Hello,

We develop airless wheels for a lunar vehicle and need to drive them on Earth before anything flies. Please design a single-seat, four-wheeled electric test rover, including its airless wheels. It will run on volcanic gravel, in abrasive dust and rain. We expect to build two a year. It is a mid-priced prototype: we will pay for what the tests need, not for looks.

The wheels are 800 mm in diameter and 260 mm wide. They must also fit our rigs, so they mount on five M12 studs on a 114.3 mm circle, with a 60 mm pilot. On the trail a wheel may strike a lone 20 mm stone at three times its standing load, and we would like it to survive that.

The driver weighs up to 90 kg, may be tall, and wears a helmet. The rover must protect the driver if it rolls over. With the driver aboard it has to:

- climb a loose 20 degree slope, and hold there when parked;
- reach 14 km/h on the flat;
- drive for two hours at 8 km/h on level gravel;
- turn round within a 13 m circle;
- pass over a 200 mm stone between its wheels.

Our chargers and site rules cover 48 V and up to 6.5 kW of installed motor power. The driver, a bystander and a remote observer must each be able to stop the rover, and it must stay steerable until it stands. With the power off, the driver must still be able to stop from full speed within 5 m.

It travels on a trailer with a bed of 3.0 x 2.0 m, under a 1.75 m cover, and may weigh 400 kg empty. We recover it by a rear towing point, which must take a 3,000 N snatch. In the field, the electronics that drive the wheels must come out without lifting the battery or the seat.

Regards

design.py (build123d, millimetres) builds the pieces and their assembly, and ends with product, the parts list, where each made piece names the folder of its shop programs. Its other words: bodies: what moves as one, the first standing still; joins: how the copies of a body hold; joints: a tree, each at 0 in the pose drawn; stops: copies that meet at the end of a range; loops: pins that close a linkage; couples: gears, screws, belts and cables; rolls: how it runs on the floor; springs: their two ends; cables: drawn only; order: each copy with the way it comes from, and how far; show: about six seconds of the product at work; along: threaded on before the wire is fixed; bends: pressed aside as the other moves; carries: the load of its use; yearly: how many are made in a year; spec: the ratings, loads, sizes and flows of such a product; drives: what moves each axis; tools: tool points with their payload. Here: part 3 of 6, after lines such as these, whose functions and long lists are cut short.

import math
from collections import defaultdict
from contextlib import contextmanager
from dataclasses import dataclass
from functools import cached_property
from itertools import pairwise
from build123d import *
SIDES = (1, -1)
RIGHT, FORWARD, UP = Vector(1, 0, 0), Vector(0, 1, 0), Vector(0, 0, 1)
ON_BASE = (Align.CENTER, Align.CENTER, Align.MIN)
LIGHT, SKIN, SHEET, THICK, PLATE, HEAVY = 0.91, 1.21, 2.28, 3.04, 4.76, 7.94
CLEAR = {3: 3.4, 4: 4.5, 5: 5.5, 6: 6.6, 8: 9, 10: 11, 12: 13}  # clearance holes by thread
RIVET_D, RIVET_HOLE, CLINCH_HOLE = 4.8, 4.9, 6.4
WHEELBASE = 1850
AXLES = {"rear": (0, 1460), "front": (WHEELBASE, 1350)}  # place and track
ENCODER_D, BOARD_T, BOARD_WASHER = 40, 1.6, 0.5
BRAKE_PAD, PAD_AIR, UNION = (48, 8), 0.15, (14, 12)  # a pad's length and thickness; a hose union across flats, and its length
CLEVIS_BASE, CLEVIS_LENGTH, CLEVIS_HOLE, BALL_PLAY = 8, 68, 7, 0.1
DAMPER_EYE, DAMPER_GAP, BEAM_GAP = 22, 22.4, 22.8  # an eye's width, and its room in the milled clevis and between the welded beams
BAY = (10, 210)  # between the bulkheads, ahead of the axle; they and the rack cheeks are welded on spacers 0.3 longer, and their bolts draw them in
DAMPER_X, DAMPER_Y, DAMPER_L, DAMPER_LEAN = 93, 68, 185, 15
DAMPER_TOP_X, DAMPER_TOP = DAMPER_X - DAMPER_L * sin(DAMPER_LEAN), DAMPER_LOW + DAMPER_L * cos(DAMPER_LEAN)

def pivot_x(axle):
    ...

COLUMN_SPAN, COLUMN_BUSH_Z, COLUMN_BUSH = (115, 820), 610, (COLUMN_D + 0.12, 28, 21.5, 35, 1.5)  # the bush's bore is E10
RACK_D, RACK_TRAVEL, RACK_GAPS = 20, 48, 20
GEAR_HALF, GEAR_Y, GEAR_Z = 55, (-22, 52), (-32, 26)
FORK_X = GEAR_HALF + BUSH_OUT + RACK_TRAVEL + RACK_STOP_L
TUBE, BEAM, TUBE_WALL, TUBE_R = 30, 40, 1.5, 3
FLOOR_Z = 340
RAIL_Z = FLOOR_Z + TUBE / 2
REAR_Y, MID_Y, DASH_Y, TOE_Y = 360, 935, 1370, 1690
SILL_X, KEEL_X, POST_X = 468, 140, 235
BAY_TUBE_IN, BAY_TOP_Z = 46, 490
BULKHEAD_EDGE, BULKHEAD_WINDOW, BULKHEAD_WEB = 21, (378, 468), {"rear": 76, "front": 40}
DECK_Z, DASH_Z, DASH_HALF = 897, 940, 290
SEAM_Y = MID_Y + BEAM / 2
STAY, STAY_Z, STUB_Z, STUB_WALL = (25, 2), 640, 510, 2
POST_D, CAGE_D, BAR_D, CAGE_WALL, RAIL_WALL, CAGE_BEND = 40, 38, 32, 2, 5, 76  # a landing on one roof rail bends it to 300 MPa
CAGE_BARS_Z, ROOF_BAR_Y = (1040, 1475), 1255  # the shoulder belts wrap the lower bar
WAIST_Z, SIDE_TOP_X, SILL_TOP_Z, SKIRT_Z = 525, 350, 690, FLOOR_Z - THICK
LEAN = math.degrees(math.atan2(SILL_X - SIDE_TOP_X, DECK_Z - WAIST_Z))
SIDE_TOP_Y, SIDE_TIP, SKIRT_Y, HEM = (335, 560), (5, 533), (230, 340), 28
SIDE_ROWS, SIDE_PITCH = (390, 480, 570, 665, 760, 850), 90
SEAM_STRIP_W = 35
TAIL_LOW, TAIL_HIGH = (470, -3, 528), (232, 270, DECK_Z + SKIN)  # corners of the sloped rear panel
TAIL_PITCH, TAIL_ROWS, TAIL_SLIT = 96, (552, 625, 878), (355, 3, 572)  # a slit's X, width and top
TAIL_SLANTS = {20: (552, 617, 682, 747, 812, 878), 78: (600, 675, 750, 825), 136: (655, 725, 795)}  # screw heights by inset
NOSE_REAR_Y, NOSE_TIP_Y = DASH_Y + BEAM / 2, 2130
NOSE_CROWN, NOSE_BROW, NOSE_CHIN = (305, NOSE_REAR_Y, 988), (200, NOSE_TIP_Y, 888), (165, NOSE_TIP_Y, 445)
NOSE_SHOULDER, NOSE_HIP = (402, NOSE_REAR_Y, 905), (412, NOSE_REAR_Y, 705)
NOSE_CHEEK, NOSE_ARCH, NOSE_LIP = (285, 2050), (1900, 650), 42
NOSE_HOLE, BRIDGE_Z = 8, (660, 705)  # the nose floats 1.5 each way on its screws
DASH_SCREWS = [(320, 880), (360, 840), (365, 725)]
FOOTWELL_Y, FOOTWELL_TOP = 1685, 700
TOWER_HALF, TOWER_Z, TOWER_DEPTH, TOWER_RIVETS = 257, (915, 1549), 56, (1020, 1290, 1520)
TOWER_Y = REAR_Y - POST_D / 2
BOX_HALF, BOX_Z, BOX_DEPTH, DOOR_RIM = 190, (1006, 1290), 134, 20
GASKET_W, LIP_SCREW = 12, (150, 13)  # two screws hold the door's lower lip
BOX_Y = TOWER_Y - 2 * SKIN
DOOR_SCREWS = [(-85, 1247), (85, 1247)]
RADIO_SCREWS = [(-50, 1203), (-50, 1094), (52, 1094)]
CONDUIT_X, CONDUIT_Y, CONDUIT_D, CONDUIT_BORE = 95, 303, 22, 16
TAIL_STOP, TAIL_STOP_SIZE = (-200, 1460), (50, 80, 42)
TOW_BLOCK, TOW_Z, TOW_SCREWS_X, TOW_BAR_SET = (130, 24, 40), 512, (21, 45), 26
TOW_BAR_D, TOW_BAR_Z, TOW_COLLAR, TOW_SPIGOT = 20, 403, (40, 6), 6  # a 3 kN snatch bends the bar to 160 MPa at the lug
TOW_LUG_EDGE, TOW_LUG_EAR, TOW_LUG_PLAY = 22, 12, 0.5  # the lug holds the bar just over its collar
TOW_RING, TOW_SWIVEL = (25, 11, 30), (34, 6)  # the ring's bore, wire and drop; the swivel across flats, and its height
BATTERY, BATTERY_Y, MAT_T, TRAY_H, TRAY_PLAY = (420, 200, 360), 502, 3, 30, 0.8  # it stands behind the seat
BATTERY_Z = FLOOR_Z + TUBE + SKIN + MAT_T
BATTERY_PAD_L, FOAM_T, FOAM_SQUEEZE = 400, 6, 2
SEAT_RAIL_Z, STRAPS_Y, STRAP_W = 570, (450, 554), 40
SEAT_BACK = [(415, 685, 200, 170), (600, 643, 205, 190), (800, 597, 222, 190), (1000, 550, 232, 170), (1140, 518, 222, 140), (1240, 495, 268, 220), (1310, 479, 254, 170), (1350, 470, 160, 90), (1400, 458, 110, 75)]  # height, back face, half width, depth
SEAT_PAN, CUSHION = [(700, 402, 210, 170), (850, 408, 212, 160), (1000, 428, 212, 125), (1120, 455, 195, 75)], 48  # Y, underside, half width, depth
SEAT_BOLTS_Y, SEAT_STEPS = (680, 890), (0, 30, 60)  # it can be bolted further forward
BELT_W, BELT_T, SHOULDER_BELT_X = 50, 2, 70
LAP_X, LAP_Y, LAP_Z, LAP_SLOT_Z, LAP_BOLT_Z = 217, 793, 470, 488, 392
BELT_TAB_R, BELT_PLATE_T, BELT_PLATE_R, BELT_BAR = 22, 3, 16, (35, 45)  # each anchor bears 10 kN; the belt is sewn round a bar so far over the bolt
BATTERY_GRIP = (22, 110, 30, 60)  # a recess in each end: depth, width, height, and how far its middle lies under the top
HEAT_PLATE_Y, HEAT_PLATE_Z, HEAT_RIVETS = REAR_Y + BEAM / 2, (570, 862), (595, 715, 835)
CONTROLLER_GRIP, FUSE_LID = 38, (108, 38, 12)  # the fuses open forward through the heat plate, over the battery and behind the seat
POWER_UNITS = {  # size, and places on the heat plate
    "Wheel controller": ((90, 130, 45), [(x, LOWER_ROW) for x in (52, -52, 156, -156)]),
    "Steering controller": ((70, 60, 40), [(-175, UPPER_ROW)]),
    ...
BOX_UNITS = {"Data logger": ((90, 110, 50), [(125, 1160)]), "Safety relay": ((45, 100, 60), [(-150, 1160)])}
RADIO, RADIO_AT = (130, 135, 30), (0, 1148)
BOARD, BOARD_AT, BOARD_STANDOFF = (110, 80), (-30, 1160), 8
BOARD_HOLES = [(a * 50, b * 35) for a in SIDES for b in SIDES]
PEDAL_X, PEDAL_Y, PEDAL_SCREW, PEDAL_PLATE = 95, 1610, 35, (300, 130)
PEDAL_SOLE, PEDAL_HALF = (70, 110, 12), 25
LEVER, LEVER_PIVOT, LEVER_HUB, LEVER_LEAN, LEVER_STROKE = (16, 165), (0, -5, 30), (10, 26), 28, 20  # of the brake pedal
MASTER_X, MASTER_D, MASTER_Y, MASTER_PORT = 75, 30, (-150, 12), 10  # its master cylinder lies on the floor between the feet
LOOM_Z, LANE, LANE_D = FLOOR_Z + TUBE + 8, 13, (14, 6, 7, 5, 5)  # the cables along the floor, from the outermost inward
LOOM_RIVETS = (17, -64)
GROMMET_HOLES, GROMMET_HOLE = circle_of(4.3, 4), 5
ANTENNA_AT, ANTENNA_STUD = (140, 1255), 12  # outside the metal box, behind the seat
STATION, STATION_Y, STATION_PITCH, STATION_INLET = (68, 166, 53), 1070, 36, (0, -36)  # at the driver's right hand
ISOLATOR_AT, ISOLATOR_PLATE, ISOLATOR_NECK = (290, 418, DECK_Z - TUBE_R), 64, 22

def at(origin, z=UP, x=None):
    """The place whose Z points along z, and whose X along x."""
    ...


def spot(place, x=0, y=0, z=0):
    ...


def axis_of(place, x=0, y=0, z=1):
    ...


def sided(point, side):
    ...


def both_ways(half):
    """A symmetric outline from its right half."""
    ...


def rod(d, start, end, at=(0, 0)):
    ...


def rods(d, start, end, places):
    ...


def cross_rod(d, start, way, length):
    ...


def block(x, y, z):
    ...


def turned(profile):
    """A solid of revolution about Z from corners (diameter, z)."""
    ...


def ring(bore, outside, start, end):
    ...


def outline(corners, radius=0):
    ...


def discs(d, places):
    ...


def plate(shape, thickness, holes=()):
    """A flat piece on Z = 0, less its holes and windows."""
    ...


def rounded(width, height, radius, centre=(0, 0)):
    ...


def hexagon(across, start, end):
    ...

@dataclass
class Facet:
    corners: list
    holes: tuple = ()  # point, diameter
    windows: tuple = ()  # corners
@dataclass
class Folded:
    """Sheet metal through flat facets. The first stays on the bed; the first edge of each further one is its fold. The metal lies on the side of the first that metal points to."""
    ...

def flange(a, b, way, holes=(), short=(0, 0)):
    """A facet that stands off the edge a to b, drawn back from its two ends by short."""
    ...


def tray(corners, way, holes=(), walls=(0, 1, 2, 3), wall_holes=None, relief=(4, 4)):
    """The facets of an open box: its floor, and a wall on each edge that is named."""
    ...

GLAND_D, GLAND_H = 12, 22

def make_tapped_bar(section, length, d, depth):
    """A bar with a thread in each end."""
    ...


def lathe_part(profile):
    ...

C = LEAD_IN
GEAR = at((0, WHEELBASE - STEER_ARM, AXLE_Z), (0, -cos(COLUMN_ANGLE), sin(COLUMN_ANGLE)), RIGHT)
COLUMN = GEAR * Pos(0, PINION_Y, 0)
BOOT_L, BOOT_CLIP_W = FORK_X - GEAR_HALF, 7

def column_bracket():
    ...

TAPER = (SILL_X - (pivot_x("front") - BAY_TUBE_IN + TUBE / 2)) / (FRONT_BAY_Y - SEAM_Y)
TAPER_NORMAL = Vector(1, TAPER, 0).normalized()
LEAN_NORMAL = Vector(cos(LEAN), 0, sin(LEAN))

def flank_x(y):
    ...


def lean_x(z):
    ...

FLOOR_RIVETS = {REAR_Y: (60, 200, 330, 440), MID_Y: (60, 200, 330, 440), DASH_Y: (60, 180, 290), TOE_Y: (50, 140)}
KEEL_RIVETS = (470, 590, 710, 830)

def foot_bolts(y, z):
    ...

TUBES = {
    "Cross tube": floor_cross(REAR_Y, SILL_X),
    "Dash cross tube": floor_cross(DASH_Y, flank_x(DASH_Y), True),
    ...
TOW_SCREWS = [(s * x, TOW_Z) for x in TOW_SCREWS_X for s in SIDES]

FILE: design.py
def make_belt_tab():  # about the bolt; it straddles the belt beam
    seat, low = FLOOR_Z + TUBE - LAP_BOLT_Z, FLOOR_Z + 6 - LAP_BOLT_Z
    with BuildPart() as tab:
        with BuildSketch():
            Circle(BELT_TAB_R)
            Rectangle(2 * BELT_TAB_R, -low, align=(Align.CENTER, Align.MAX))
            with Locations((0, seat)):
                Rectangle(TUBE + 0.4, TUBE, align=(Align.CENTER, Align.MAX), mode=Mode.SUBTRACT)
            Circle(CLEAR[12] / 2, mode=Mode.SUBTRACT)
        extrude(amount=PLATE)
    return tab.part


def floor_rivets():
    return [(s * x, y) for y, row in FLOOR_RIVETS.items() for x in row for s in SIDES] + [(s * x, y) for x in (KEEL_X, SILL_X - TUBE / 2) for s in SIDES for y in KEEL_RIVETS]


PEDAL_SCREWS = [(s * PEDAL_X, PEDAL_Y + k * PEDAL_SCREW) for s in SIDES for k in SIDES]
SEAT_BOLTS = [(s * KEEL_X, y) for s in SIDES for y in SEAT_BOLTS_Y]


def make_pedal_plate():  # spreads a foot's full force under the floor
    return plate(rounded(*PEDAL_PLATE, 20, (0, PEDAL_Y)), PLATE, discs(CLEAR[5], PEDAL_SCREWS))


def make_floor():  # the welded frame is drilled through its rivet holes
    shape = outline(both_ways([(flank_x(y) - 2, y) for y in (REAR_Y - BEAM / 2, SEAM_Y, TOE_Y + BEAM / 2)]), 6)
    return plate(shape, THICK, discs(RIVET_HOLE, floor_rivets()) + discs(CLEAR[5], PEDAL_SCREWS) + discs(18, SEAT_BOLTS))


# ---------------------------------------------------------------- Body panels

def side_point(y, z, side, off):
    """On the flank, off outside the frame. The fold at the waist rises with off."""
    waist = WAIST_Z + off * math.tan(math.radians(LEAN / 2))
    z = waist if z == WAIST_Z else z
    return Vector(side * (SILL_X + off - max(z - waist, 0) * math.tan(math.radians(LEAN))), y, z)


def side_span(z):
    """Where the side panel begins and ends at that height."""
    between = lambda a, b: a[0] + (b[0] - a[0]) * (z - a[1]) / (b[1] - a[1])
    rear = between((SKIRT_Y[0], WAIST_Z), (SKIRT_Y[1], SKIRT_Z)) if z < WAIST_Z else between(SIDE_TIP, (SIDE_TOP_Y[0], DECK_Z))
    return rear, min(SEAM_Y, between((SEAM_Y, SILL_TOP_Z), (SIDE_TOP_Y[1], DECK_Z)))


def side_rivets():
    columns = [SEAM_Y - 25 - k * SIDE_PITCH for k in range(10)]
    return [(y, z) for z in SIDE_ROWS for y in columns if side_span(z)[0] + 20 < y < side_span(z)[1] - (20 if z < SILL_TOP_Z else 50)]


def side_normal(z, side):
    return sided(LEAN_NORMAL if z > WAIST_Z else RIGHT, side)


def side_sheet(side, carrier):
    """The riveted aluminium panel, or the steel lattice behind it."""
    off, inset, thickness = (0, 9, LIGHT) if carrier else (LIGHT, 0, SKIN)
    point = lambda y, z: side_point(y, z, side, off)
    upper = [point(*p) for p in [(SKIRT_Y[0], WAIST_Z), (SEAM_Y, WAIST_Z), (SEAM_Y, SILL_TOP_Z - inset), (SIDE_TOP_Y[1] - inset / 3, DECK_Z - inset), (SIDE_TOP_Y[0], DECK_Z - inset), SIDE_TIP]]
    skirt = [upper[0], upper[1], point(SEAM_Y, SKIRT_Z), point(SKIRT_Y[1], SKIRT_Z)]
    holes = [[(side_point(y, z, side, 0), RIVET_HOLE) for y, z in side_rivets() if (z > WAIST_Z) == above] for above in (True, False)]
    windows = [[], []]
    for low, high in zip(SIDE_ROWS, SIDE_ROWS[1:]):
        if carrier and not low < WAIST_Z < high:
            (a, b), (c, d) = side_span(low + 14), side_span(high - 14)
            windows[low < WAIST_Z].append([point(a + 45, low + 14), point(min(b - 45, d + 90), low + 14), point(d - 70, high - 14), point(c + 45, high - 14)])
    facets = [Facet(upper, holes[0], windows[0]), Facet(skirt, holes[1], windows[1])]
    if not carrier:
        inward = sided(LEAN_NORMAL, side) * -HEM
        facets += [flange(upper[2], upper[3], inward, short=(4, 4)), flange(upper[3], upper[4], inward, short=(4, 55))]
    return Folded(facets, RIGHT * side, thickness, 2 + off)


SEAM_RIVET = (flank_x(SEAM_Y + SEAM_STRIP_W / 2), SEAM_Y + SEAM_STRIP_W / 2, SIDE_ROWS[0])


def sill_panel(side):
    point = lambda y, z: Vector(side * (flank_x(y) - SILL_X + lean_x(max(z, WAIST_Z))), y, z)
    rear, front = SEAM_Y + 2, NOSE_REAR_Y - 2
    lower = [point(rear, WAIST_Z), point(front, WAIST_Z), point(front, SKIRT_Z), point(rear, SKIRT_Z)]
    upper = [lower[0], lower[1], point(front, SILL_TOP_Z), point(rear, SILL_TOP_Z)]
    return Folded([Facet(lower, [(sided(SEAM_RIVET, side), RIVET_HOLE)]), Facet(upper), flange(upper[3], upper[2], sided(TAPER_NORMAL, side) * -HEM, short=(24, 70))], RIGHT * side, SKIN, 2)


def seam_strip(side):
    """It doubles the sill panel's rear edge."""
    sill = sill_panel(side)
    lower, upper = (plane.z_dir for plane in sill.frames[0][:2])
    off = (lower + upper) * SKIN / (1 + lower.dot(upper))
    (waist, onward, _, skirt), top = sill.facets[0].corners, sill.facets[1].corners[3]
    edge = waist + off, waist + off + (onward - waist).normalized() * SEAM_STRIP_W
    return Folded([flange(*edge, skirt - waist, sill.facets[0].holes), flange(*edge, top - waist)], RIGHT * side, LIGHT, sill.radius + SKIN)


WALL_START = NOSE_REAR_Y + 4
WALL_L = (FOOTWELL_Y - WALL_START) / TAPER_NORMAL.X


def make_footwell_wall():
    return plate(outline([(0, SKIRT_Z), (WALL_L, SKIRT_Z), (WALL_L, FOOTWELL_TOP - 30), (0, FOOTWELL_TOP)], 4), LIGHT)


TAIL_RUN = (Vector(0, *TAIL_HIGH[1:]) - Vector(0, *TAIL_LOW[1:])).normalized()
TAIL_NORMAL = RIGHT.cross(TAIL_RUN)


def tail_half(z):
    return TAIL_LOW[0] + (TAIL_HIGH[0] - TAIL_LOW[0]) * (z - TAIL_LOW[2]) / (TAIL_HIGH[2] - TAIL_LOW[2])


def tail_point(x, z):
    return Vector(x, *TAIL_LOW[1:]) + TAIL_RUN * ((z - TAIL_LOW[2]) / TAIL_RUN.Z)


def tail_screws():
    rows = [((k + 0.5) * TAIL_PITCH, z) for z in TAIL_ROWS for k in range(4) if (k + 0.5) * TAIL_PITCH < tail_half(z) - (140 if z == TAIL_ROWS[1] else 60)]
    slants = [(tail_half(z) - inset, z) for inset, heights in TAIL_SLANTS.items() for z in heights]
    return [tail_point(s * x, z) for x, z in rows + slants for s in SIDES]


def tail_band(low, high, inset):
    return [tail_point(s * (tail_half(z) - inset), z) for s, z in ((-1, low), (1, low), (1, high), (-1, high))]


def rear_panel():
    (x, width, top), low = TAIL_SLIT, TAIL_LOW[2]
    half = [(x - width / 2, low), (x - width / 2, top), (x + width / 2, top), (x + width / 2, low), (TAIL_LOW[0], low), TAIL_HIGH[::2]]
    *corners, first = [tail_point(*p) for p in both_ways(half)]
    return Folded([Facet([first, *corners], [(p, CLEAR[5]) for p in tail_screws()])], TAIL_NORMAL, SKIN, 2)


TAIL_FLANGE_Y = BAY[0] - PLATE - SKIN


def rear_carrier():
    low = TAIL_LOW[2] + (TAIL_FLANGE_Y - TAIL_LOW[1]) * TAIL_RUN.Z / TAIL_RUN.Y
    slope = tail_band(low, TAIL_HIGH[2], 3)
    windows = [tail_band(TAIL_ROWS[0] + 12, TAIL_ROWS[1] - 12, 100), tail_band(TAIL_ROWS[1] + 12, TAIL_ROWS[2] - 14, 152)]
    (outer, inner, _), slot_low, slot_high = TAIL_SLANTS, TAIL_ROWS[0] + 16, TAIL_ROWS[2] - 16
    slot = [(outer + 14, slot_low), (inner - 14, slot_low), (inner - 14, slot_high), (outer + 14, slot_high)]  # between two slanted rows of screws
    windows += [[tail_point(s * (tail_half(z) - inset), z) for inset, z in slot] for s in SIDES]
    deck = flange(slope[3], slope[2], FORWARD * (REAR_Y + 10 - TAIL_HIGH[1]), [((s * CONDUIT_X, CONDUIT_Y, TAIL_HIGH[2]), CONDUIT_D + 2) for s in SIDES], (42, 42))
    apron = flange(slope[0], slope[1], UP * (TOW_Z - 20 - low), [((x, TAIL_FLANGE_Y, z), CLEAR[8]) for x, z in TOW_SCREWS], (250, 250))
    return Folded([Facet(slope, [(p, CLINCH_HOLE) for p in tail_screws()], windows), deck, apron], -TAIL_NORMAL, SKIN, 3)


def plane_through(a, b, c):
    """Facing away from the inside of the nose."""
    a, b, c = Vector(a), Vector(b), Vector(c)
    normal = (b - a).cross(c - a).normalized()
    return a, normal * math.copysign(1, normal.dot(a - Vector(0, FOOTWELL_Y, FOOTWELL_TOP)))


def on_plane(plane, point, way):
    origin, normal = plane
    return Vector(point) + way * ((origin - Vector(point)).dot(normal) / way.dot(normal))


NOSE_TOP = plane_through(NOSE_CROWN, NOSE_BROW, sided(NOSE_BROW, -1))
CHEEK = on_plane(plane_through(NOSE_CROWN, NOSE_BROW, NOSE_SHOULDER), (*NOSE_CHEEK, 0), UP)
NOSE_SIDE = plane_through(NOSE_SHOULDER, NOSE_HIP, CHEEK)
ARCH = on_plane(NOSE_SIDE, (0, *NOSE_ARCH), RIGHT)
NOSE_SCREW_Y = NOSE_REAR_Y + 20
NOSE_TOP_SCREWS = [on_plane(NOSE_TOP, (x, NOSE_SCREW_Y, 0), UP) for x in (-255, -130, 0, 130, 255)]
NOSE_SIDE_SCREWS = [on_plane(NOSE_SIDE, (0, NOSE_SCREW_Y, z), RIGHT) for z in (745, 865)]
NOSE_CHIN_SCREWS = [Vector(s * 90, NOSE_TIP_Y - 26, NOSE_CHIN[2]) for s in SIDES]
BRIDGE_Y = WHEELBASE + DAMPER_Y - BEAM_GAP / 2 - PLATE
NOSE_ARCH_SCREW = on_plane(NOSE_SIDE, (0, BRIDGE_Y - 20, sum(BRIDGE_Z) / 2), RIGHT)
DASH_FACE_SCREWS = [Vector(s * x, NOSE_REAR_Y, z) for s in SIDES for x, z in DASH_SCREWS]


def nose_top():
    crown, brow, chin = ([sided(p, s) for s in SIDES] for p in (NOSE_CROWN, NOSE_BROW, NOSE_CHIN))
    holes = lambda points: [(p, NOSE_HOLE) for p in points]
    shoulders = [Facet([sided(p, s) for p in (NOSE_CROWN, NOSE_BROW, CHEEK, NOSE_SHOULDER)]) for s in SIDES]
    return Folded([Facet(crown + brow[::-1], holes(NOSE_TOP_SCREWS)), *shoulders, Facet(brow + chin[::-1]), flange(*chin, FORWARD * -NOSE_LIP, holes(NOSE_CHIN_SCREWS), (8, 8))], UP, SKIN, 2)


def nose_side(side):
    points = lambda *corners: [sided(p, side) for p in corners]
    relief = [(p, 8) for p in points(CHEEK, NOSE_CHIN)]  # where folds run into a corner
    flank = Facet(points(NOSE_SHOULDER, CHEEK, ARCH, NOSE_HIP), relief[:1] + [(p, NOSE_HOLE) for p in points(*NOSE_SIDE_SCREWS, NOSE_ARCH_SCREW)])
    return Folded([flank, Facet(points(CHEEK, ARCH, NOSE_CHIN), relief), Facet(points(CHEEK, NOSE_CHIN, NOSE_BROW), relief)], RIGHT * side, SKIN, 2)


def dash():
    y, lip, low = NOSE_REAR_Y, 34, NOSE_HIP[2]
    shoulder = Vector(NOSE_SHOULDER) + (Vector(NOSE_HIP) - Vector(NOSE_SHOULDER)).normalized() * 3
    half = [(POST_X - TUBE / 2 - 4, y, low), NOSE_HIP, tuple(shoulder), tuple(Vector(NOSE_CROWN) - RIGHT * 4)]
    corners = both_ways([(POST_X - 50, y, DASH_Z - TUBE - 10), *half])
    along = lambda plane, edge: plane[1].cross(edge).normalized() * math.copysign(lip, plane[1].cross(edge).Y)
    facets = [Facet(corners[4:] + corners[:4], [(p, CLINCH_HOLE) for p in DASH_FACE_SCREWS]),
              flange(NOSE_CROWN, sided(NOSE_CROWN, -1), along(NOSE_TOP, RIGHT), [(p, CLINCH_HOLE) for p in NOSE_TOP_SCREWS], (20, 20))]
    for s in SIDES:
        way = along(NOSE_SIDE, Vector(NOSE_SHOULDER) - Vector(NOSE_HIP))
        facets.append(flange(sided(NOSE_HIP, s), sided(NOSE_SHOULDER, s), sided(way, s), [(sided(p, s), CLINCH_HOLE) for p in NOSE_SIDE_SCREWS], (10, 14)))
    return Folded(facets, FORWARD, SKIN, 3)


def nose_bracket():
    y, z, half = WHEELBASE + BAY[1] + PLATE, NOSE_CHIN[2], 130
    shelf = [(-half, y, z), (half, y, z), (half, NOSE_TIP_Y - 8, z), (-half, NOSE_TIP_Y - 8, z)]
    return Folded([Facet(shelf, [(p, CLINCH_HOLE) for p in NOSE_CHIN_SCREWS]), flange(*shelf[:2], UP * 56)], UP, SKIN, 3)


def nose_bridge():  # stitch-welded to the front damper beam, it reaches to the wheel arches
    low, high = (on_plane(NOSE_SIDE, (0, BRIDGE_Y, z), RIGHT) for z in BRIDGE_Z)
    half = [(180, BRIDGE_Y, DAMPER_TOP + 2), tuple(low), tuple(high), tuple(high - RIGHT * 25), (170, BRIDGE_Y, DAMPER_TOP + 30)]
    lip = NOSE_SIDE[1].cross(high - low).normalized()
    lip *= math.copysign(34, -lip.Y)
    *corners, first = both_ways(half)
    lips = [flange(sided(low, s), sided(high, s), sided(lip, s), [(sided(NOSE_ARCH_SCREW, s), CLINCH_HOLE)]) for s in SIDES]
    return Folded([Facet([first, *corners]), *lips], -FORWARD, SKIN, 3)


def unit_screws(size, place):
    """Two screws hold each bought unit: one above the other, or one at each end of a long one."""
    (width, height, _), (x, y) = size, place
    return [(x + s * (width / 2 - 12), y) if width > 2 * height else (x, y + s * (height / 2 - 12)) for s in SIDES]


BOX_SCREWS = [p for size, places in BOX_UNITS.values() for place in places for p in unit_screws(size, place)]
TAIL_STOP_SCREWS = unit_screws(TAIL_STOP_SIZE, TAIL_STOP)


def upright_panel(half, heights, y):
    return [(-half, y, heights[0]), (half, y, heights[0]), (half, y, heights[1]), (-half, y, heights[1])]


def upright_holes(y, *sets):
    return [((x, y, z), d) for d, places in sets for x, z in places]


def tower():
    holes = upright_holes(TOWER_Y, (RIVET_HOLE, [(s * POST_X, z) for s in SIDES for z in TOWER_RIVETS]), (CLEAR[5], BOX_SCREWS + TAIL_STOP_SCREWS), (CLEAR[6], DOOR_SCREWS), (CLEAR[12], [ANTENNA_AT]))
    return Folded(tray(upright_panel(TOWER_HALF, TOWER_Z, TOWER_Y), FORWARD * TOWER_DEPTH, holes, (1, 2, 3)), -FORWARD, SKIN, 2)


BOARD_PLACE = at((BOARD_AT[0], BOX_Y + SKIN - BOARD_STANDOFF, BOARD_AT[1]), -FORWARD, RIGHT)
STANDOFF_D, CONDUIT_THREAD = 4.2, 20

DOOR_Y = BOX_Y - BOX_DEPTH
BOX_RIM_Y = DOOR_Y + FOAM_T - FOAM_SQUEEZE
LIP_SCREWS = [Vector(s * LIP_SCREW[0], DOOR_Y + LIP_SCREW[1], BOX_Z[0] - SKIN) for s in SIDES]


def control_box():
    holes = upright_holes(BOX_Y, (CLEAR[5], BOX_SCREWS), (CLEAR[6], DOOR_SCREWS), (CLEAR[12], [ANTENNA_AT]), (STANDOFF_D, [(BOARD_AT[0] + x, BOARD_AT[1] + z) for x, z in BOARD_HOLES]))
    conduits = [((s * CONDUIT_X, CONDUIT_Y, BOX_Z[0]), CONDUIT_THREAD + 0.3) for s in SIDES]
    floor = {0: conduits + [(p, CLINCH_HOLE) for p in LIP_SCREWS]}
    return Folded(tray(upright_panel(BOX_HALF, BOX_Z, BOX_Y), FORWARD * (BOX_RIM_Y - BOX_Y), holes, (0, 2), floor, (0, 0)), FORWARD, SKIN, 2)


def make_box_wall(glands=()):  # X forward and Y up; it is welded tight all along the box's end
    low, high = BOX_Z[0] - SKIN, BOX_Z[1] + SKIN
    with BuildPart() as wall:
        with BuildSketch() as sketch:
            add(outline([(BOX_RIM_Y, low), (BOX_Y + SKIN, low), (BOX_Y + SKIN, high), (BOX_RIM_Y, high)]))
            fillet(sketch.vertices().group_by(Axis.X)[-1], 2 + SKIN)
            for hole in discs(GLAND_D + 0.2, glands):
                add(hole, mode=Mode.SUBTRACT)
        extrude(amount=SKIN)
    return wall.part


DOOR_HALF, DOOR_Z = BOX_HALF + SKIN + 0.5, (BOX_Z[0] - SKIN, BOX_Z[1] + SKIN + 0.5)  # its lower lip lies against the box


def control_door():
    holes = upright_holes(DOOR_Y, (CLEAR[6], DOOR_SCREWS), (CLEAR[4], RADIO_SCREWS))
    return Folded(tray(upright_panel(DOOR_HALF, DOOR_Z, DOOR_Y), FORWARD * DOOR_RIM, holes, wall_holes={0: [(p, CLEAR[5]) for p in LIP_SCREWS]}), -FORWARD, SKIN, 2)


def make_door_gasket():  # the box's rim squeezes it by a third
    width, height = 2 * DOOR_HALF, DOOR_Z[1] - DOOR_Z[0]
    return plate(rounded(width, height, 1), FOAM_T, [rounded(width - 2 * GASKET_W, height - 2 * GASKET_W, 4)])


PILLAR_AF, PILLAR_THREAD = 13, 14


def make_door_pillar():
    return make_tapped_bar(hexagon(PILLAR_AF, 0, BOX_DEPTH), BOX_DEPTH, 6, PILLAR_THREAD)


def make_thumb_screw():
    with BuildPart() as screw:
        add(turned([(0, -10), (6, -10), (6, 0), (20, 0), (20, 7), (17, 9), (0, 9)]))
        with PolarLocations(10.6, 12):
            Cylinder(1.4, 9, align=ON_BASE, mode=Mode.SUBTRACT)
    return screw.part


CONDUIT_L, CONDUIT_NECK, CONDUIT_COLLAR, CONDUIT_RELIEF = BOX_Z[0] - SKIN - DECK_Z + 2, 10, 25, (18, 2)
CONDUIT = (  # its shoulder lies on Z = 0, under the box
    [(CONDUIT_D, -CONDUIT_L), (CONDUIT_D, -5), (CONDUIT_COLLAR, -4), (CONDUIT_COLLAR, 0), (CONDUIT_RELIEF[0], 0), CONDUIT_RELIEF, (CONDUIT_THREAD, CONDUIT_RELIEF[1]), (CONDUIT_THREAD, CONDUIT_NECK - 1), (CONDUIT_THREAD - 2, CONDUIT_NECK)],
    [(CONDUIT_BORE, -CONDUIT_L), (CONDUIT_BORE, CONDUIT_NECK)])


def make_tow_block():  # on its back, with the bar's screw along Y
    width, height, depth = TOW_BLOCK
    with BuildPart() as part:
        Box(width, height, depth, align=ON_BASE)
        add(rods(CLEAR[8], 0, depth, [(x, 0) for x, _ in TOW_SCREWS]), mode=Mode.SUBTRACT)
        for d, length in ((CLEAR[10], height), (TOW_BAR_D, TOW_SPIGOT)):
            add(cross_rod(d, (0, -height / 2, TOW_BAR_SET), FORWARD, length), mode=Mode.SUBTRACT)
    return part.part


TOW_THREAD, TOW_STUD, TOW_Y = 20, 15, TAIL_FLANGE_Y - TOW_BAR_SET
TOW_BAR_L, TOW_BAR_FIT = TOW_Z - TOW_BLOCK[1] / 2 + TOW_SPIGOT - TOW_BAR_Z, TOW_BAR_D - 0.1
TOW_BAR = ([(TOW_COLLAR[0], 0), TOW_COLLAR, (TOW_BAR_FIT, TOW_COLLAR[1]), (TOW_BAR_FIT, TOW_BAR_L - C), (TOW_BAR_FIT - 2 * C, TOW_BAR_L)], [])


def make_tow_bar():
    return make_tapped_bar(lathe_part(TOW_BAR), TOW_BAR_L, 10, TOW_THREAD)


def make_tow_lug():  # it spans the outer bulkhead's window, and its ears bear on the bulkhead from inside
    half, face = pivot_x("rear") - BULKHEAD_WEB["rear"] - TOW_LUG_PLAY, BAY[0]
    ear, tip = half + TOW_LUG_EAR, TOW_Y - TOW_LUG_EDGE
    with BuildPart() as lug:
        with BuildSketch() as sketch:
            add(outline(both_ways([(TOW_LUG_EDGE, tip), (half, face - 2 * PLATE), (half, face), (ear, face), (ear, face + TOW_LUG_EAR)])))
            fillet(sketch.vertices().group_by(Axis.Y)[0], TOW_LUG_EDGE)
            add(discs(TOW_BAR_D + TOW_LUG_PLAY, [(0, TOW_Y)]), mode=Mode.SUBTRACT)
        extrude(amount=PLATE)
    return lug.part


def swivel_pin(play=0):
    seat = TOW_SWIVEL[1]
    return turned([(0, seat), (14 + play, seat), (14 + play, seat + 5), (19 + play, seat + 5), (19 + play, seat + 8), (0, seat + 8)])


def make_tow_swivel():
    with BuildPart() as swivel:
        add([rod(10, -TOW_STUD, 0), hexagon(TOW_SWIVEL[0], 0, TOW_SWIVEL[1]), swivel_pin()])
    return swivel.part


def make_tow_eye():
    (bore, wire, drop), seat = TOW_RING, TOW_SWIVEL[1]
    with BuildPart() as eye:
        add(turned([(0, seat), (30, seat), (30, seat + 5), (22, seat + 10), (0, seat + 10)]))
        with Locations(Location((0, 0, drop), (90, 0, 0))):
            Torus((bore + wire) / 2, wire / 2)
        add(swivel_pin(0.1), mode=Mode.SUBTRACT)
    return eye.part


# ---------------------------------------------------------------- Battery, seat and electrics

def battery_tray():
    corners = lambda x, y: [(a * x, BATTERY_Y + b * y, BATTERY_Z - MAT_T) for a, b in ((-1, -1), (1, -1), (1, 1), (-1, 1))]
    facets = tray(corners(BATTERY[0] / 2 + TRAY_PLAY, BATTERY[1] / 2 + TRAY_PLAY), UP * TRAY_H)
    facets[0].windows = [corners(KEEL_X - TUBE, BATTERY[1] / 2 - TRAY_H)]  # it drains between the keel rails
    return Folded(facets, -UP, SKIN, 2)


def make_battery_mat():
    return plate(rounded(BATTERY[0] - 10, BATTERY[1] - 10, 10), MAT_T)


BATTERY_POLES = {"plus": (205, 120), "minus": (185, 60)}  # X, 20 to the right of the pole's middle, and height on the rear face


def make_battery():
    width, length, height = BATTERY
    with BuildPart() as battery:
        add(plate(rounded(width, length, 10), height))
        add(Pos(0, 0, height - 20) * plate(rounded(width + 2, length + 2, 10), 1, [rounded(width - 2, length - 2, 9)]), mode=Mode.SUBTRACT)  # seam of the lid
        for x, z in BATTERY_POLES.values():
            add(cross_rod(20, (x - 20, -length / 2, z), -FORWARD, 10))
        add(block((120, 168), (-18, 18), (height, height + 18)))  # charging socket
        deep, wide, high, drop = BATTERY_GRIP
        with Locations(*[(s * width / 2, 0, height - drop) for s in SIDES]):
            Box(2 * deep, wide, high, mode=Mode.SUBTRACT)
    return battery.part


STRAP_Z = BATTERY_Z + BATTERY[2] + FOAM_T - FOAM_SQUEEZE


def battery_strap():
    x, drop = BATTERY[0] / 2 + 3, SEAT_RAIL_Z - STRAP_Z
    edge = lambda s, z: [(s * x, k * STRAP_W / 2, z) for k in SIDES]
    legs = [flange(*edge(s, STRAP_Z), UP * drop) for s in SIDES]
    feet = [flange(*edge(s, SEAT_RAIL_Z), RIGHT * s * (POST_X + TUBE / 2 - x), [((s * POST_X, 0, SEAT_RAIL_Z), CLEAR[8])]) for s in SIDES]
    return Folded([Facet(edge(1, STRAP_Z) + edge(-1, STRAP_Z)[::-1]), *legs, *feet], UP, SHEET, 3)


def make_battery_pad():  # squeezed by a third
    return plate(rounded(BATTERY_PAD_L, STRAP_W, 3), FOAM_T)


def bucket_section(plane, half, depth):
    """Across the seat: a padded shell with a bolster at each side."""
    points = [(0, 0), (0.45 * half, 0), (0.8 * half, 0.08 * depth), (0.97 * half, 0.42 * depth), (half, 0.9 * depth), (half - 16, depth), (0.82 * half, CUSHION + 0.3 * (depth - CUSHION)), (0.45 * half, CUSHION), (0, CUSHION)]
    return plane * Wire([Edge.make_spline([Vector(p) for p in points + [(-x, y) for x, y in points[-2:0:-1]]], periodic=True)])


SEAT_Z, SEAT_HALF, SEAT_THREAD = FLOOR_Z + TUBE, KEEL_X + TUBE / 2, 24
SEAT_THREADS = [(x, y - step) for x, y in SEAT_BOLTS for step in SEAT_STEPS]
SHOULDER_BELT_Z = CAGE_BARS_Z[0] + BAR_D / 2 + 0.75 * BELT_T


def make_seat():
    with BuildPart() as seat:
        add(Solid.make_loft([bucket_section(Plane((0, y, z)), half, depth) for z, y, half, depth in SEAT_BACK], ruled=True))
        add(Solid.make_loft([bucket_section(Plane((0, y, z), x_dir=RIGHT, z_dir=-FORWARD), half, depth) for y, z, half, depth in SEAT_PAN], ruled=True))
        for s in SIDES:
            add(block(sorted((s * SEAT_HALF, s * (SEAT_HALF - TUBE))), (SEAT_BOLTS_Y[0] - SEAT_STEPS[-1] - 12, SEAT_BOLTS_Y[1] + 12), (SEAT_Z, SEAT_Z + 60)))
            with Locations((s * SHOULDER_BELT_X, SEAT_BACK[3][1], SHOULDER_BELT_Z)):  # slots for the belts
                Box(BELT_W + 10, 4 * CUSHION, 26, mode=Mode.SUBTRACT)
        with Locations((0, LAP_Y, LAP_SLOT_Z)):
            Box(2 * POST_X, BELT_W + 10, 26, mode=Mode.SUBTRACT)
        add(rods(8, SEAT_Z, SEAT_Z + SEAT_THREAD, SEAT_THREADS), mode=Mode.SUBTRACT)
    return seat.part


def webbing(plane, corners, layers=1):
    with BuildPart() as belt:
        with BuildSketch(plane):
            with BuildLine():
                FilletPolyline(*corners, radius=6)
            trace(line_width=layers * BELT_T)
        extrude(amount=BELT_W / 2, both=True)
    return belt.part


def make_harness():
    (low, low_y, *_), (high, high_y, *_) = SEAT_BACK[0], SEAT_BACK[-1]
    on_back = lambda z: (low_y + (high_y - low_y) * (z - low) / (high - low) + CUSHION + 8, z)
    bar, across, half = [LAP_BOLT_Z + z for z in BELT_BAR], Plane.XZ.offset(-LAP_Y), BELT_PLATE_T / 2
    lap = [(LAP_X, bar[1]), (LAP_X, LAP_SLOT_Z), (SEAT_HALF, LAP_SLOT_Z), (SHOULDER_BELT_X + BELT_W, LAP_Z)]
    shoulder = [(REAR_Y, SHOULDER_BELT_Z), on_back(SHOULDER_BELT_Z), on_back(LAP_Z), (LAP_Y, LAP_Z)]
    with BuildPart() as harness:
        add([webbing(Plane.XZ.offset(-LAP_Y), both_ways(lap)), rod(66, LAP_Z - 4, LAP_Z + 16, (0, LAP_Y))])
        for s in SIDES:
            add(webbing(Plane.YZ.offset(s * SHOULDER_BELT_X), shoulder))
            add(at((s * SHOULDER_BELT_X, REAR_Y, CAGE_BARS_Z[0]), RIGHT) * ring(BAR_D, BAR_D + 3 * BELT_T, -BELT_W / 2, BELT_W / 2))
            add(webbing(across, [(s * x, z) for x, z in (*lap[:2], (SEAT_HALF + 10, LAP_SLOT_Z))], layers=2))  # sewn back on itself
            with BuildSketch(across), Locations((s * LAP_X, sum(bar) / 2)):  # the loop round the belt plate's bar
                RectangleRounded(2 * (half + BELT_T), bar[1] - bar[0] + 2 * BELT_T, 1)
                Rectangle(2 * half, bar[1] - bar[0], mode=Mode.SUBTRACT)
            extrude(amount=BELT_W / 2, both=True)
    return harness.part


def make_belt_plate():  # about the bolt
    (low, high), half, slot = BELT_BAR, BELT_W / 2 + 9, 3 * BELT_T
    shape = outline(both_ways([(BELT_PLATE_R, -BELT_PLATE_R), (half, low - 2 * slot), (half, high)]), 8)
    return plate(shape, BELT_PLATE_T, [*discs(CLEAR[12], [(0, 0)]), rounded(BELT_W + 4, slot, 2, (0, low - slot / 2))])


POWER_SCREWS = {name: [p for place in places for p in unit_screws(size, place)] for name, (size, places) in POWER_UNITS.items()}
CONTROLLER_SCREWS = POWER_SCREWS.pop("Wheel controller")  # the battery stands before these, so they go in from the rear
HEAT_PLATE_RIVETS = [(s * POST_X, z) for s in SIDES for z in HEAT_RIVETS]


def make_heat_plate():
    low, high = HEAT_PLATE_Z
    holes = discs(RIVET_HOLE, HEAT_PLATE_RIVETS) + discs(CLEAR[5], sum(POWER_SCREWS.values(), [])) + discs(CLINCH_HOLE, CONTROLLER_SCREWS)
    window = rounded(FUSE_LID[0] + 4, FUSE_LID[1] + 4, 6, POWER_UNITS["Fuse block"][1][0])
    return plate(rounded(2 * POST_X + TUBE, high - low, 6, (0, (low + high) / 2)), THICK, [*holes, window])


def make_unit(size, fins=0, screws=None, thread=5):
    """A bought electrical unit on its base, with its tapped holes."""
    width, height, depth = size
    with BuildPart() as unit:
        add(plate(rounded(width, height, 4), depth))
        chamfer(unit.edges().group_by(Axis.Z)[-1], 1.5)
        if fins:
            with Locations((0, 0, depth)), GridLocations(width / (fins + 1), 0, fins, 1):
                Box(5, height, 12, mode=Mode.SUBTRACT)
        add(rods(thread, 0, max(10, 2 * thread), screws or unit_screws(size, (0, 0))), mode=Mode.SUBTRACT)
    return unit.part


def make_wheel_controller():
    size = POWER_UNITS["Wheel controller"][0]
    screws = unit_screws(size, (0, 0))
    with BuildPart() as controller:
        add(make_unit(size, fins=7))
        add(rods(CLEAR[5], 0, CONTROLLER_GRIP, screws) + rods(10, CONTROLLER_GRIP, size[2], screws), mode=Mode.SUBTRACT)
    return controller.part


def make_fuse_block():  # its lid lies under Z = 0
    width, height, depth = FUSE_LID
    with BuildPart() as fuses:
        add([make_unit(POWER_UNITS["Fuse block"][0]), Pos(0, 0, -depth) * plate(rounded(width, height, 4), depth)])
        add(Pos(0, 0, -THICK - 2) * plate(rounded(width + 2, height + 2, 4), 1, [rounded(width - 2, height - 2, 3)]), mode=Mode.SUBTRACT)  # seam of the lid
        add(rods(14, -depth - 5, -depth, [(s * (width / 2 - 12), 0) for s in SIDES]))  # its two thumb catches
    return fuses.part


RADIO_HOLES = [(RADIO_AT[0] - x, z - RADIO_AT[1]) for x, z in RADIO_SCREWS]


def make_loom_clamp():  # X = 0 over the outermost cable
    width, rise, (outer, inner) = 14, LOOM_Z - FLOOR_Z - TUBE, LOOM_RIVETS
    with BuildPart() as clamp:
        add(plate(rounded(outer - inner + 12, width, 0, ((outer + inner) / 2, 0)), THICK, discs(RIVET_D + 0.4, [(x, 0) for x in LOOM_RIVETS])))
        add(block((inner + 6, outer - 6), (-width / 2, width / 2), (0, rise + 9)))
        with BuildSketch(Plane.XZ):
            for lane, d in enumerate(LANE_D):
                with Locations((-lane * LANE, 0)):
                    SlotCenterToCenter(2 * rise, d + 0.2, rotation=90)
        extrude(amount=width, both=True, mode=Mode.SUBTRACT)
    return clamp.part


def make_conduit_grommet():  # its lip lies on Z = 0
    with BuildPart() as grommet:
        add(turned([(0, -10), (CONDUIT_BORE - 1, -10), (CONDUIT_BORE + 0.4, -9), (CONDUIT_BORE + 0.4, 0), (CONDUIT_THREAD - 1, 0), (CONDUIT_THREAD - 1, 2), (0, 2)]))
        add(rods(GROMMET_HOLE, -10, 2, GROMMET_HOLES), mode=Mode.SUBTRACT)
    return grommet.part


def make_antenna():
    return turned([(0, -ANTENNA_STUD), (12, -ANTENNA_STUD), (12, 0), (50, 0), (48, 12), (38, 16), (0, 16)])


def make_vehicle_board():
    return plate(rounded(*BOARD, 3), BOARD_T, discs(3.2, BOARD_HOLES))


def mushroom(d, base):
    return turned([(0, base), (0.5 * d, base), (0.5 * d, base + 0.25 * d), (d, base + 0.3 * d), (d, base + 0.5 * d), (0.7 * d, base + 0.68 * d), (0, base + 0.7 * d)])


def make_stop_station():
    with BuildPart() as station:
        add(make_unit(TAIL_STOP_SIZE))
        add(mushroom(30, TAIL_STOP_SIZE[2]))
    return station.part


KNEE_RAIL = TUBES["Knee rail"]
STATION_PLACE = at(spot(KNEE_RAIL.place, z=STATION_Y - KNEE_RAIL.start[1]) + RIGHT * (TUBE + STATION[0] + 4) / 2, axis_of(KNEE_RAIL.place, 1, 0, 0), RIGHT)
STATION_SCREWS = unit_screws(STATION, (0, 0))


def make_station_plate():
    return plate(rounded(STATION[0] + 4, STATION[1], 3), SHEET, discs(CLEAR[5], STATION_SCREWS) + discs(22, [STATION_INLET]))


def make_drive_station():  # from the rear: direction, key, reset and stop
    top = STATION[2]
    heads = [block((-3, 3), (-14, 14), (top, top + 27)), block((-1, 1), (-11, 11), (top, top + 36)), rod(22, top, top + 13), mushroom(40, top + 10)]
    with BuildPart() as station:
        add(make_unit(STATION))
        for k, head in enumerate(heads):
            with Locations((0, (k - 1.5) * STATION_PITCH)):
                add([rod(29, top, top + 10), head])
    return station.part


RESISTOR_SCREWS = [(s * TOW_SCREWS_X[1], 0) for s in SIDES]  # the two rear bulkheads have the same holes
ISOLATOR_BODY, ISOLATOR_STUD = (50, 48), (14, 12)  # width and depth; X and length


def make_isolator_plate():
    return plate(rounded(ISOLATOR_PLATE, 2 * (ISOLATOR_AT[1] - HEAT_PLATE_Y), 3), THICK, discs(ISOLATOR_NECK + 0.3, [(0, 0)]))


def make_isolator():  # Z = 0 on top of its plate
    (width, depth), (x, length) = ISOLATOR_BODY, ISOLATOR_STUD
    with BuildPart() as body:
        add(Pos(0, 0, -depth) * plate(rounded(width, width, 6), depth - THICK))
        add([rod(ISOLATOR_NECK, -THICK, 12), *rods(18, -depth - length, -depth, [(s * x, 0) for s in SIDES])])
    return body.part


def make_isolator_knob():  # with the collar that screws onto the neck
    with BuildPart() as knob:
        add(turned([(ISOLATOR_NECK, 0), (36, 0), (36, 16), (26, 20), (26, 26), (50, 32), (50, 46), (36, 58), (0, 60), (0, 14), (ISOLATOR_NECK, 14)]))
        with Locations((0, 0, 26)), PolarLocations(30, 6):
            Cylinder(8, 34, align=ON_BASE, mode=Mode.SUBTRACT)
    return knob.part


def pedal_sole():
    width, length, thick = PEDAL_SOLE
    with BuildPart() as sole:
        add(plate(rounded(width, length, 8), thick))
        add(rods(5, 0, 10, [(0, s * PEDAL_SCREW) for s in SIDES]), mode=Mode.SUBTRACT)
    return sole.part


def make_pedal_base():
    with BuildPart() as base:
        add([pedal_sole(), block((-PEDAL_HALF, PEDAL_HALF), (-20, 40), (PEDAL_SOLE[2], 48))])  # holds the return spring and the two Hall sensors
    return base.part


def make_pedal_treadle():
    with BuildPart() as treadle:
        with BuildSketch(Plane.YZ):
            Polygon((-20, 48), (10, 48), (82, 180), (72, 186), align=None)
        extrude(amount=32, both=True)
    return treadle.part


MASTER_PORTS = {s: at((MASTER_X + s * MASTER_PORT, MASTER_Y[1], LEVER_PIVOT[2]), FORWARD) for s in SIDES} | {0: at((MASTER_X, MASTER_Y[0], LEVER_PIVOT[2]), -FORWARD)}  # to each front wheel, and to the rear axle


def lever_place(pressed=0):
    """On the brake pedal's pivot, with Z along the lever."""
    return Pos(LEVER_PIVOT) * Rot(-LEVER_LEAN - pressed, 0, 0)


def make_brake_pedal_base():
    (side, length), (pin, hub), (_, y, z), (rear, front) = LEVER, LEVER_HUB, LEVER_PIVOT, MASTER_Y
    half = side / 2 + 0.1
    with BuildPart() as base:
        add([pedal_sole(), block((-PEDAL_HALF, PEDAL_HALF), (y - 22, y + 30), (PEDAL_SOLE[2], z + 26))])  # holds the return spring and the two Hall sensors
        add(cross_rod(hub + 0.4, (-half, y, z), RIGHT, 2 * half), mode=Mode.SUBTRACT)
        for pressed in (0, LEVER_STROKE):
            add(lever_place(pressed) * block((-half, half), (-side / 2, side / 2), (0, length)), mode=Mode.SUBTRACT)
        add(cross_rod(pin - 0.05, (-half, y, z), RIGHT, 2 * half))
        add(block((PEDAL_HALF, MASTER_X + 2 * MASTER_PORT), (2 * y - front, front), (0, z + 18)))  # the cross shaft and its crank
        add(cross_rod(MASTER_D, (MASTER_X, rear, z), FORWARD, y - rear))
        add([Pos(MASTER_X, rear + 60, z) * plate(rounded(24, 80, 8), 50), rod(22, z + 50, z + 60, (MASTER_X, rear + 60))])  # reservoir and cap
        add([port * hexagon(UNION[0], 0, UNION[1]) for port in MASTER_PORTS.values()])
    return base.part


def make_brake_pedal_lever():  # about its pivot
    (side, length), (pin, hub) = LEVER, LEVER_HUB
    half = side / 2
    with BuildPart() as lever:
        add([block((-half, half), (-half, half), (0, length)), cross_rod(hub, (-half, 0, 0), RIGHT, side)])
        add(at((0, -half, length - 20), -FORWARD, RIGHT) * plate(rounded(2 * PEDAL_HALF, 70, 8), 5))
        add(cross_rod(pin, (-half, 0, 0), RIGHT, side), mode=Mode.SUBTRACT)
    return lever.part


# ---------------------------------------------------------------- Fitting the pieces together

PLACES, BODIES = defaultdict(list), defaultdict(list, frame=[])
JOINS, ORDER, JOINTS, LOOPS, COUPLES, STOPS, SPRINGS, DRIVES, ROLLING, BENDS = ([] for _ in range(10))
benches = [ORDER]  # the list of steps that is being filled
HOME = Location()


def xyz(point):
    return [round(v, 4) + 0.0 for v in point]


def approach(way, travel):
    return {"path": [xyz(move) for move in way]} if isinstance(way, list) else {"from": xyz(way), "travel": travel}


def lay(name, places, body="frame", **joined):
    """Further copies of a piece, each joined (weld, glue, press) to the copies that are named."""
    places = places if isinstance(places, list) else [places]
    copies = [f"{name}-{len(PLACES[name]) + k + 1}" for k in range(len(places))]
    PLACES[name] += places
    BODIES[body] += copies
    JOINS.extend([copy, other, kind] for kind, others in joined.items() for copy in copies for other in others)
    return copies


def put(copies, way, travel):
    benches[-1].append({"put": copies, **approach(way, travel)})
    return copies


def fit(name, places, body="frame", way=None, travel=80, **joined):
    """Lays the copies and puts them in: from way, or else each along its own Z."""
    copies = lay(name, places, body, **joined)
    if way is not None:
        return put(copies, way, travel)
    steps = defaultdict(list)
    for copy, place in zip(copies, PLACES[name][-len(copies):]):
        steps[tuple(xyz(axis_of(place)))].append(copy)
    for own_way, step in steps.items():
        put(step, own_way, travel)
    return copies


@contextmanager
def built_aside(name, way, travel=300):
    benches.append([])
    yield
    ORDER.append({"group": name, "steps": benches.pop()})
    put([f"@{name}"], way, travel)


def placed(name, shape):
    return [place * shape for place in PLACES[name]]


def pattern(place, points, z=0, flip=False):
    return [place * Pos(x, y, z) * Rot(180 * flip, 0, 0) for x, y in points]


def standing(y):
    """Upright across the vehicle: X to the right, Y up, Z rearward from y."""
    return at((0, y, 0), -FORWARD, RIGHT)


def joint(name, kind, on, moves, point, axis, **more):
    JOINTS.append({"name": name, "type": kind, "on": on, "moves": moves, "at": xyz(point), "axis": xyz(axis), **more})


def loop(first, second, point, axis, **more):
    LOOPS.append({"between": [first, second], "at": xyz(point), "axis": xyz(axis), **more})


def fit_tube(name, shift=(0, 0, 0), side=1, way=UP, weld=()):
    return fit(name, Pos(shift) * TUBES[name].on(side), way=way, travel=200, weld=weld)


def fit_sheet(name, way, travel=300, **joined):
    return fit(name, SHEETS[name].place, way=way, travel=travel, **joined)


PANEL_SEATS = {  # where each panel screw enters its carrier, and the way that its head faces
    "Rear carrier": [(p, TAIL_NORMAL) for p in tail_screws()],
    "Dash": [(p, NOSE_TOP[1]) for p in NOSE_TOP_SCREWS] + [(sided(p, s), sided(NOSE_SIDE[1], s)) for s in SIDES for p in NOSE_SIDE_SCREWS],
    "Dash face": [(p, -FORWARD) for p in DASH_FACE_SCREWS],
    "Nose bracket": [(p, -UP) for p in NOSE_CHIN_SCREWS],
    "Nose bridge": [(sided(NOSE_ARCH_SCREW, s), sided(NOSE_SIDE[1], s)) for s in SIDES],
    "Control box": [(p, -UP) for p in LIP_SCREWS],
}


def fit_clinch_nuts(name, sheet):
    fit("Clinch nut", [at(p - normal * SKIN, -normal) for p, normal in PANEL_SEATS[name]], travel=20, press=sheet)


def fit_carrier(name, way, weld, *more_seats):
    with built_aside(name.lower(), way):
        sheet = fit_sheet(name, UP, weld=weld)
        for seats in (name, *more_seats):
            fit_clinch_nuts(seats, sheet)


def fit_panel_screws(screw, *carriers):
    fit(screw, [at(p + normal * SKIN, normal) for name in carriers for p, normal in PANEL_SEATS[name]])


def fit_bearing(name, place, shaft_body, housing_body, way):
    return put(lay(f"{name} inner ring", place, shaft_body) + lay(f"{name} outer ring", place, housing_body), way, 160)


HANDS = {1: "right", -1: "left"}
SHEETS = {
    "Rear panel": rear_panel(), "Rear carrier": rear_carrier(), "Nose top": nose_top(), "Dash": dash(), "Nose bracket": nose_bracket(), "Column bracket": column_bracket(),
    "Tower": tower(), "Control box": control_box(), "Control door": control_door(), "Battery tray": battery_tray(), "Battery strap": battery_strap(), "Nose bridge": nose_bridge(),
    **{f"{name} {hand}": sheet for side, hand in HANDS.items()
       for name, sheet in (("Side panel", side_sheet(side, False)), ("Side carrier", side_sheet(side, True)), ("Sill panel", sill_panel(side)), ("Seam strip", seam_strip(side)), ("Nose side", nose_side(side)))},
}


def weld_bay(axle, inner, outward):
    """Four tubes from the inner bulkhead to the outer, and the two beams that the dampers hang on."""
    y, x = AXLES[axle][0], pivot_x(axle) - BAY_TUBE_IN
    tubes = [copy for z in (RAIL_Z, BAY_TOP_Z) for s in SIDES for copy in fit_tube("Bay tube", (s * x, y, z), way=outward, weld=inner)]
    outer = fit(f"{axle.capitalize()} bulkhead", standing(y + (BAY[0] if axle == "rear" else BAY[1] + PLATE)), way=outward, weld=tubes)
    fit(f"{axle.capitalize()} damper beam", [standing(y + DAMPER_Y - BEAM_GAP / 2), standing(y + DAMPER_Y + BEAM_GAP / 2 + PLATE)], way=UP, weld=tubes[2:])
    return outer


def lap_anchor(side):
    """On the bolt, between tab and belt plate: Z outward, Y up."""
    return at((side * (LAP_X - BELT_PLATE_T / 2), LAP_Y, LAP_BOLT_Z), RIGHT * side, FORWARD * side)


def weld_frame():
    rear_cross = fit_tube("Cross tube")
    rails = {s * x: fit_tube(name, (s * x, 0, 0), weld=rear_cross) for s in SIDES for name, x in (("Keel rail", KEEL_X), ("Floor rail", SILL_X - TUBE / 2))}
    for x, y in SEAT_BOLTS:
        fit_tube("Crush sleeve", (x, y, SEAT_Z), weld=rails[x])
    mid_cross = fit_tube("Cross tube", (0, MID_Y - REAR_Y, 0), weld=sum(rails.values(), []))
    for s in SIDES:
        belt_beam = fit_tube("Belt beam", side=s, weld=rails[s * KEEL_X] + rails[s * (SILL_X - TUBE / 2)])
        fit("Belt tab", lap_anchor(s) * Pos(0, 0, -PLATE), way=UP, weld=belt_beam)
    sills = {s: fit_tube("Sill rail", side=s, weld=mid_cross) for s in SIDES}
    dash_cross = fit_tube("Dash cross tube", weld=sills[1] + sills[-1])
    footwells = {s: fit_tube("Footwell rail", side=s, weld=dash_cross) for s in SIDES}
    toe_cross = fit_tube("Toe cross tube", weld=footwells[1] + footwells[-1])
    posts = {s: fit_tube("Rear frame post", side=s, weld=rear_cross) for s in SIDES}
    pillars = {s: fit_tube("Front frame post", side=s, weld=dash_cross) for s in SIDES}
    stubs, stays = [], []
    for s in SIDES:
        seat_leg = fit_tube("Seat leg", side=s, weld=mid_cross)
        seat_rail = fit_tube("Seat rail", side=s, weld=seat_leg + posts[s])
        fit_tube("Knee rail", side=s, weld=seat_leg + pillars[s])
        for y in STRAPS_Y:
            fit_tube("Crush sleeve", (s * POST_X, y, SEAT_RAIL_Z), weld=seat_rail)
        stubs += fit_tube("Rear stub", (s * (pivot_x("rear") - BAY_TUBE_IN), 0, RAIL_Z), way=-FORWARD, weld=rear_cross)
        stubs += fit_tube("Rear stub", (s * POST_X, 0, STUB_Z), way=-FORWARD, weld=posts[s])
        strut = fit_tube(f"Front brace {HANDS[s]}", weld=dash_cross)
        stays += fit_tube("Front stay", side=s, weld=pillars[s] + strut)
    deck_beam = fit_tube("Deck beam", weld=posts[1] + posts[-1])
    dash_beam = fit_tube("Dash beam", weld=pillars[1] + pillars[-1])
    for beam, y, z in ((deck_beam, REAR_Y, DECK_Z), (dash_beam, DASH_Y, DASH_Z)):
        for bolt in foot_bolts(y, z):
            fit_tube("Crush sleeve", bolt, weld=beam)
    tail = weld_bay("rear", fit("Rear bulkhead", standing(BAY[1] + PLATE), way=-FORWARD, weld=stubs), -FORWARD)
    fit("Tow lug", Pos(0, 0, TOW_BAR_Z + TOW_COLLAR[1] + 2 * TOW_LUG_PLAY), way=[FORWARD * 80, UP * -200], weld=tail)
    toe_board = fit("Front bulkhead", standing(WHEELBASE + BAY[0]), way=FORWARD, weld=stays + footwells[1] + footwells[-1])
    fit_carrier("Nose bracket", FORWARD, weld=weld_bay("front", toe_board, FORWARD))
    fit("Rack cheek", [at(GEAR.position + RIGHT * x, RIGHT, FORWARD) for x in (GEAR_HALF, -GEAR_HALF - HEAVY)], way=UP, travel=200, weld=toe_board + toe_cross)
    fit_carrier("Nose bridge", UP, weld=["Front damper beam-1"])
    fit("Station plate", STATION_PLACE, weld=["Knee rail-1"])
    fit("Isolator plate", Pos(ISOLATOR_AT) * Pos(0, 0, -THICK), weld=deck_beam)
    fit_sheet("Battery tray", UP, weld=rails[KEEL_X] + rails[-KEEL_X])
    fit_carrier("Rear carrier", -FORWARD, weld=tail + deck_beam)
    fit_carrier("Dash", UP, dash_beam + pillars[1] + pillars[-1], "Dash face")
    bracket = fit_sheet("Column bracket", -FORWARD, weld=dash_beam)
    boss = fit("Column boss", COLUMN * Pos(0, 0, COLUMN_BUSH_Z + THICK), weld=bracket)
    for s, hand in HANDS.items():
        fit_sheet(f"Side carrier {hand}", RIGHT * s, weld=rails[s * (SILL_X - TUBE / 2)] + deck_beam)
        sill = fit_sheet(f"Sill panel {hand}", RIGHT * s, weld=sills[s])
        fit_sheet(f"Seam strip {hand}", sided(TAPER_NORMAL, s), weld=sill)
        foot = Vector(s * flank_x(WALL_START), WALL_START, 0) + sided(TAPER_NORMAL, s) * LIGHT * (s < 0)
        fit("Footwell wall", at(foot, sided(TAPER_NORMAL, s) * s, sided((-TAPER, 1, 0), s)), way=RIGHT * s, weld=footwells[s])
    return boss


def fit_rack_end(s, seat, bush):
    fit("Rack boot", seat, travel=120, clamp=[bush])
    stop = fit("Rack stop", seat * at((0, 0, BOOT_L), -UP), "rack", RIGHT * s)
    base = at(GEAR.position + RIGHT * s * FORK_X, FORWARD, RIGHT * s)
    fit("Rack fork", base, "rack", RIGHT * s)
    fit("Cap screw M10x35", base * at((CLEVIS_BASE, 0, 0), RIGHT), "rack")
    STOPS.append({"joint": "rack", "at": -s * RACK_TRAVEL, "between": [*stop, bush]})
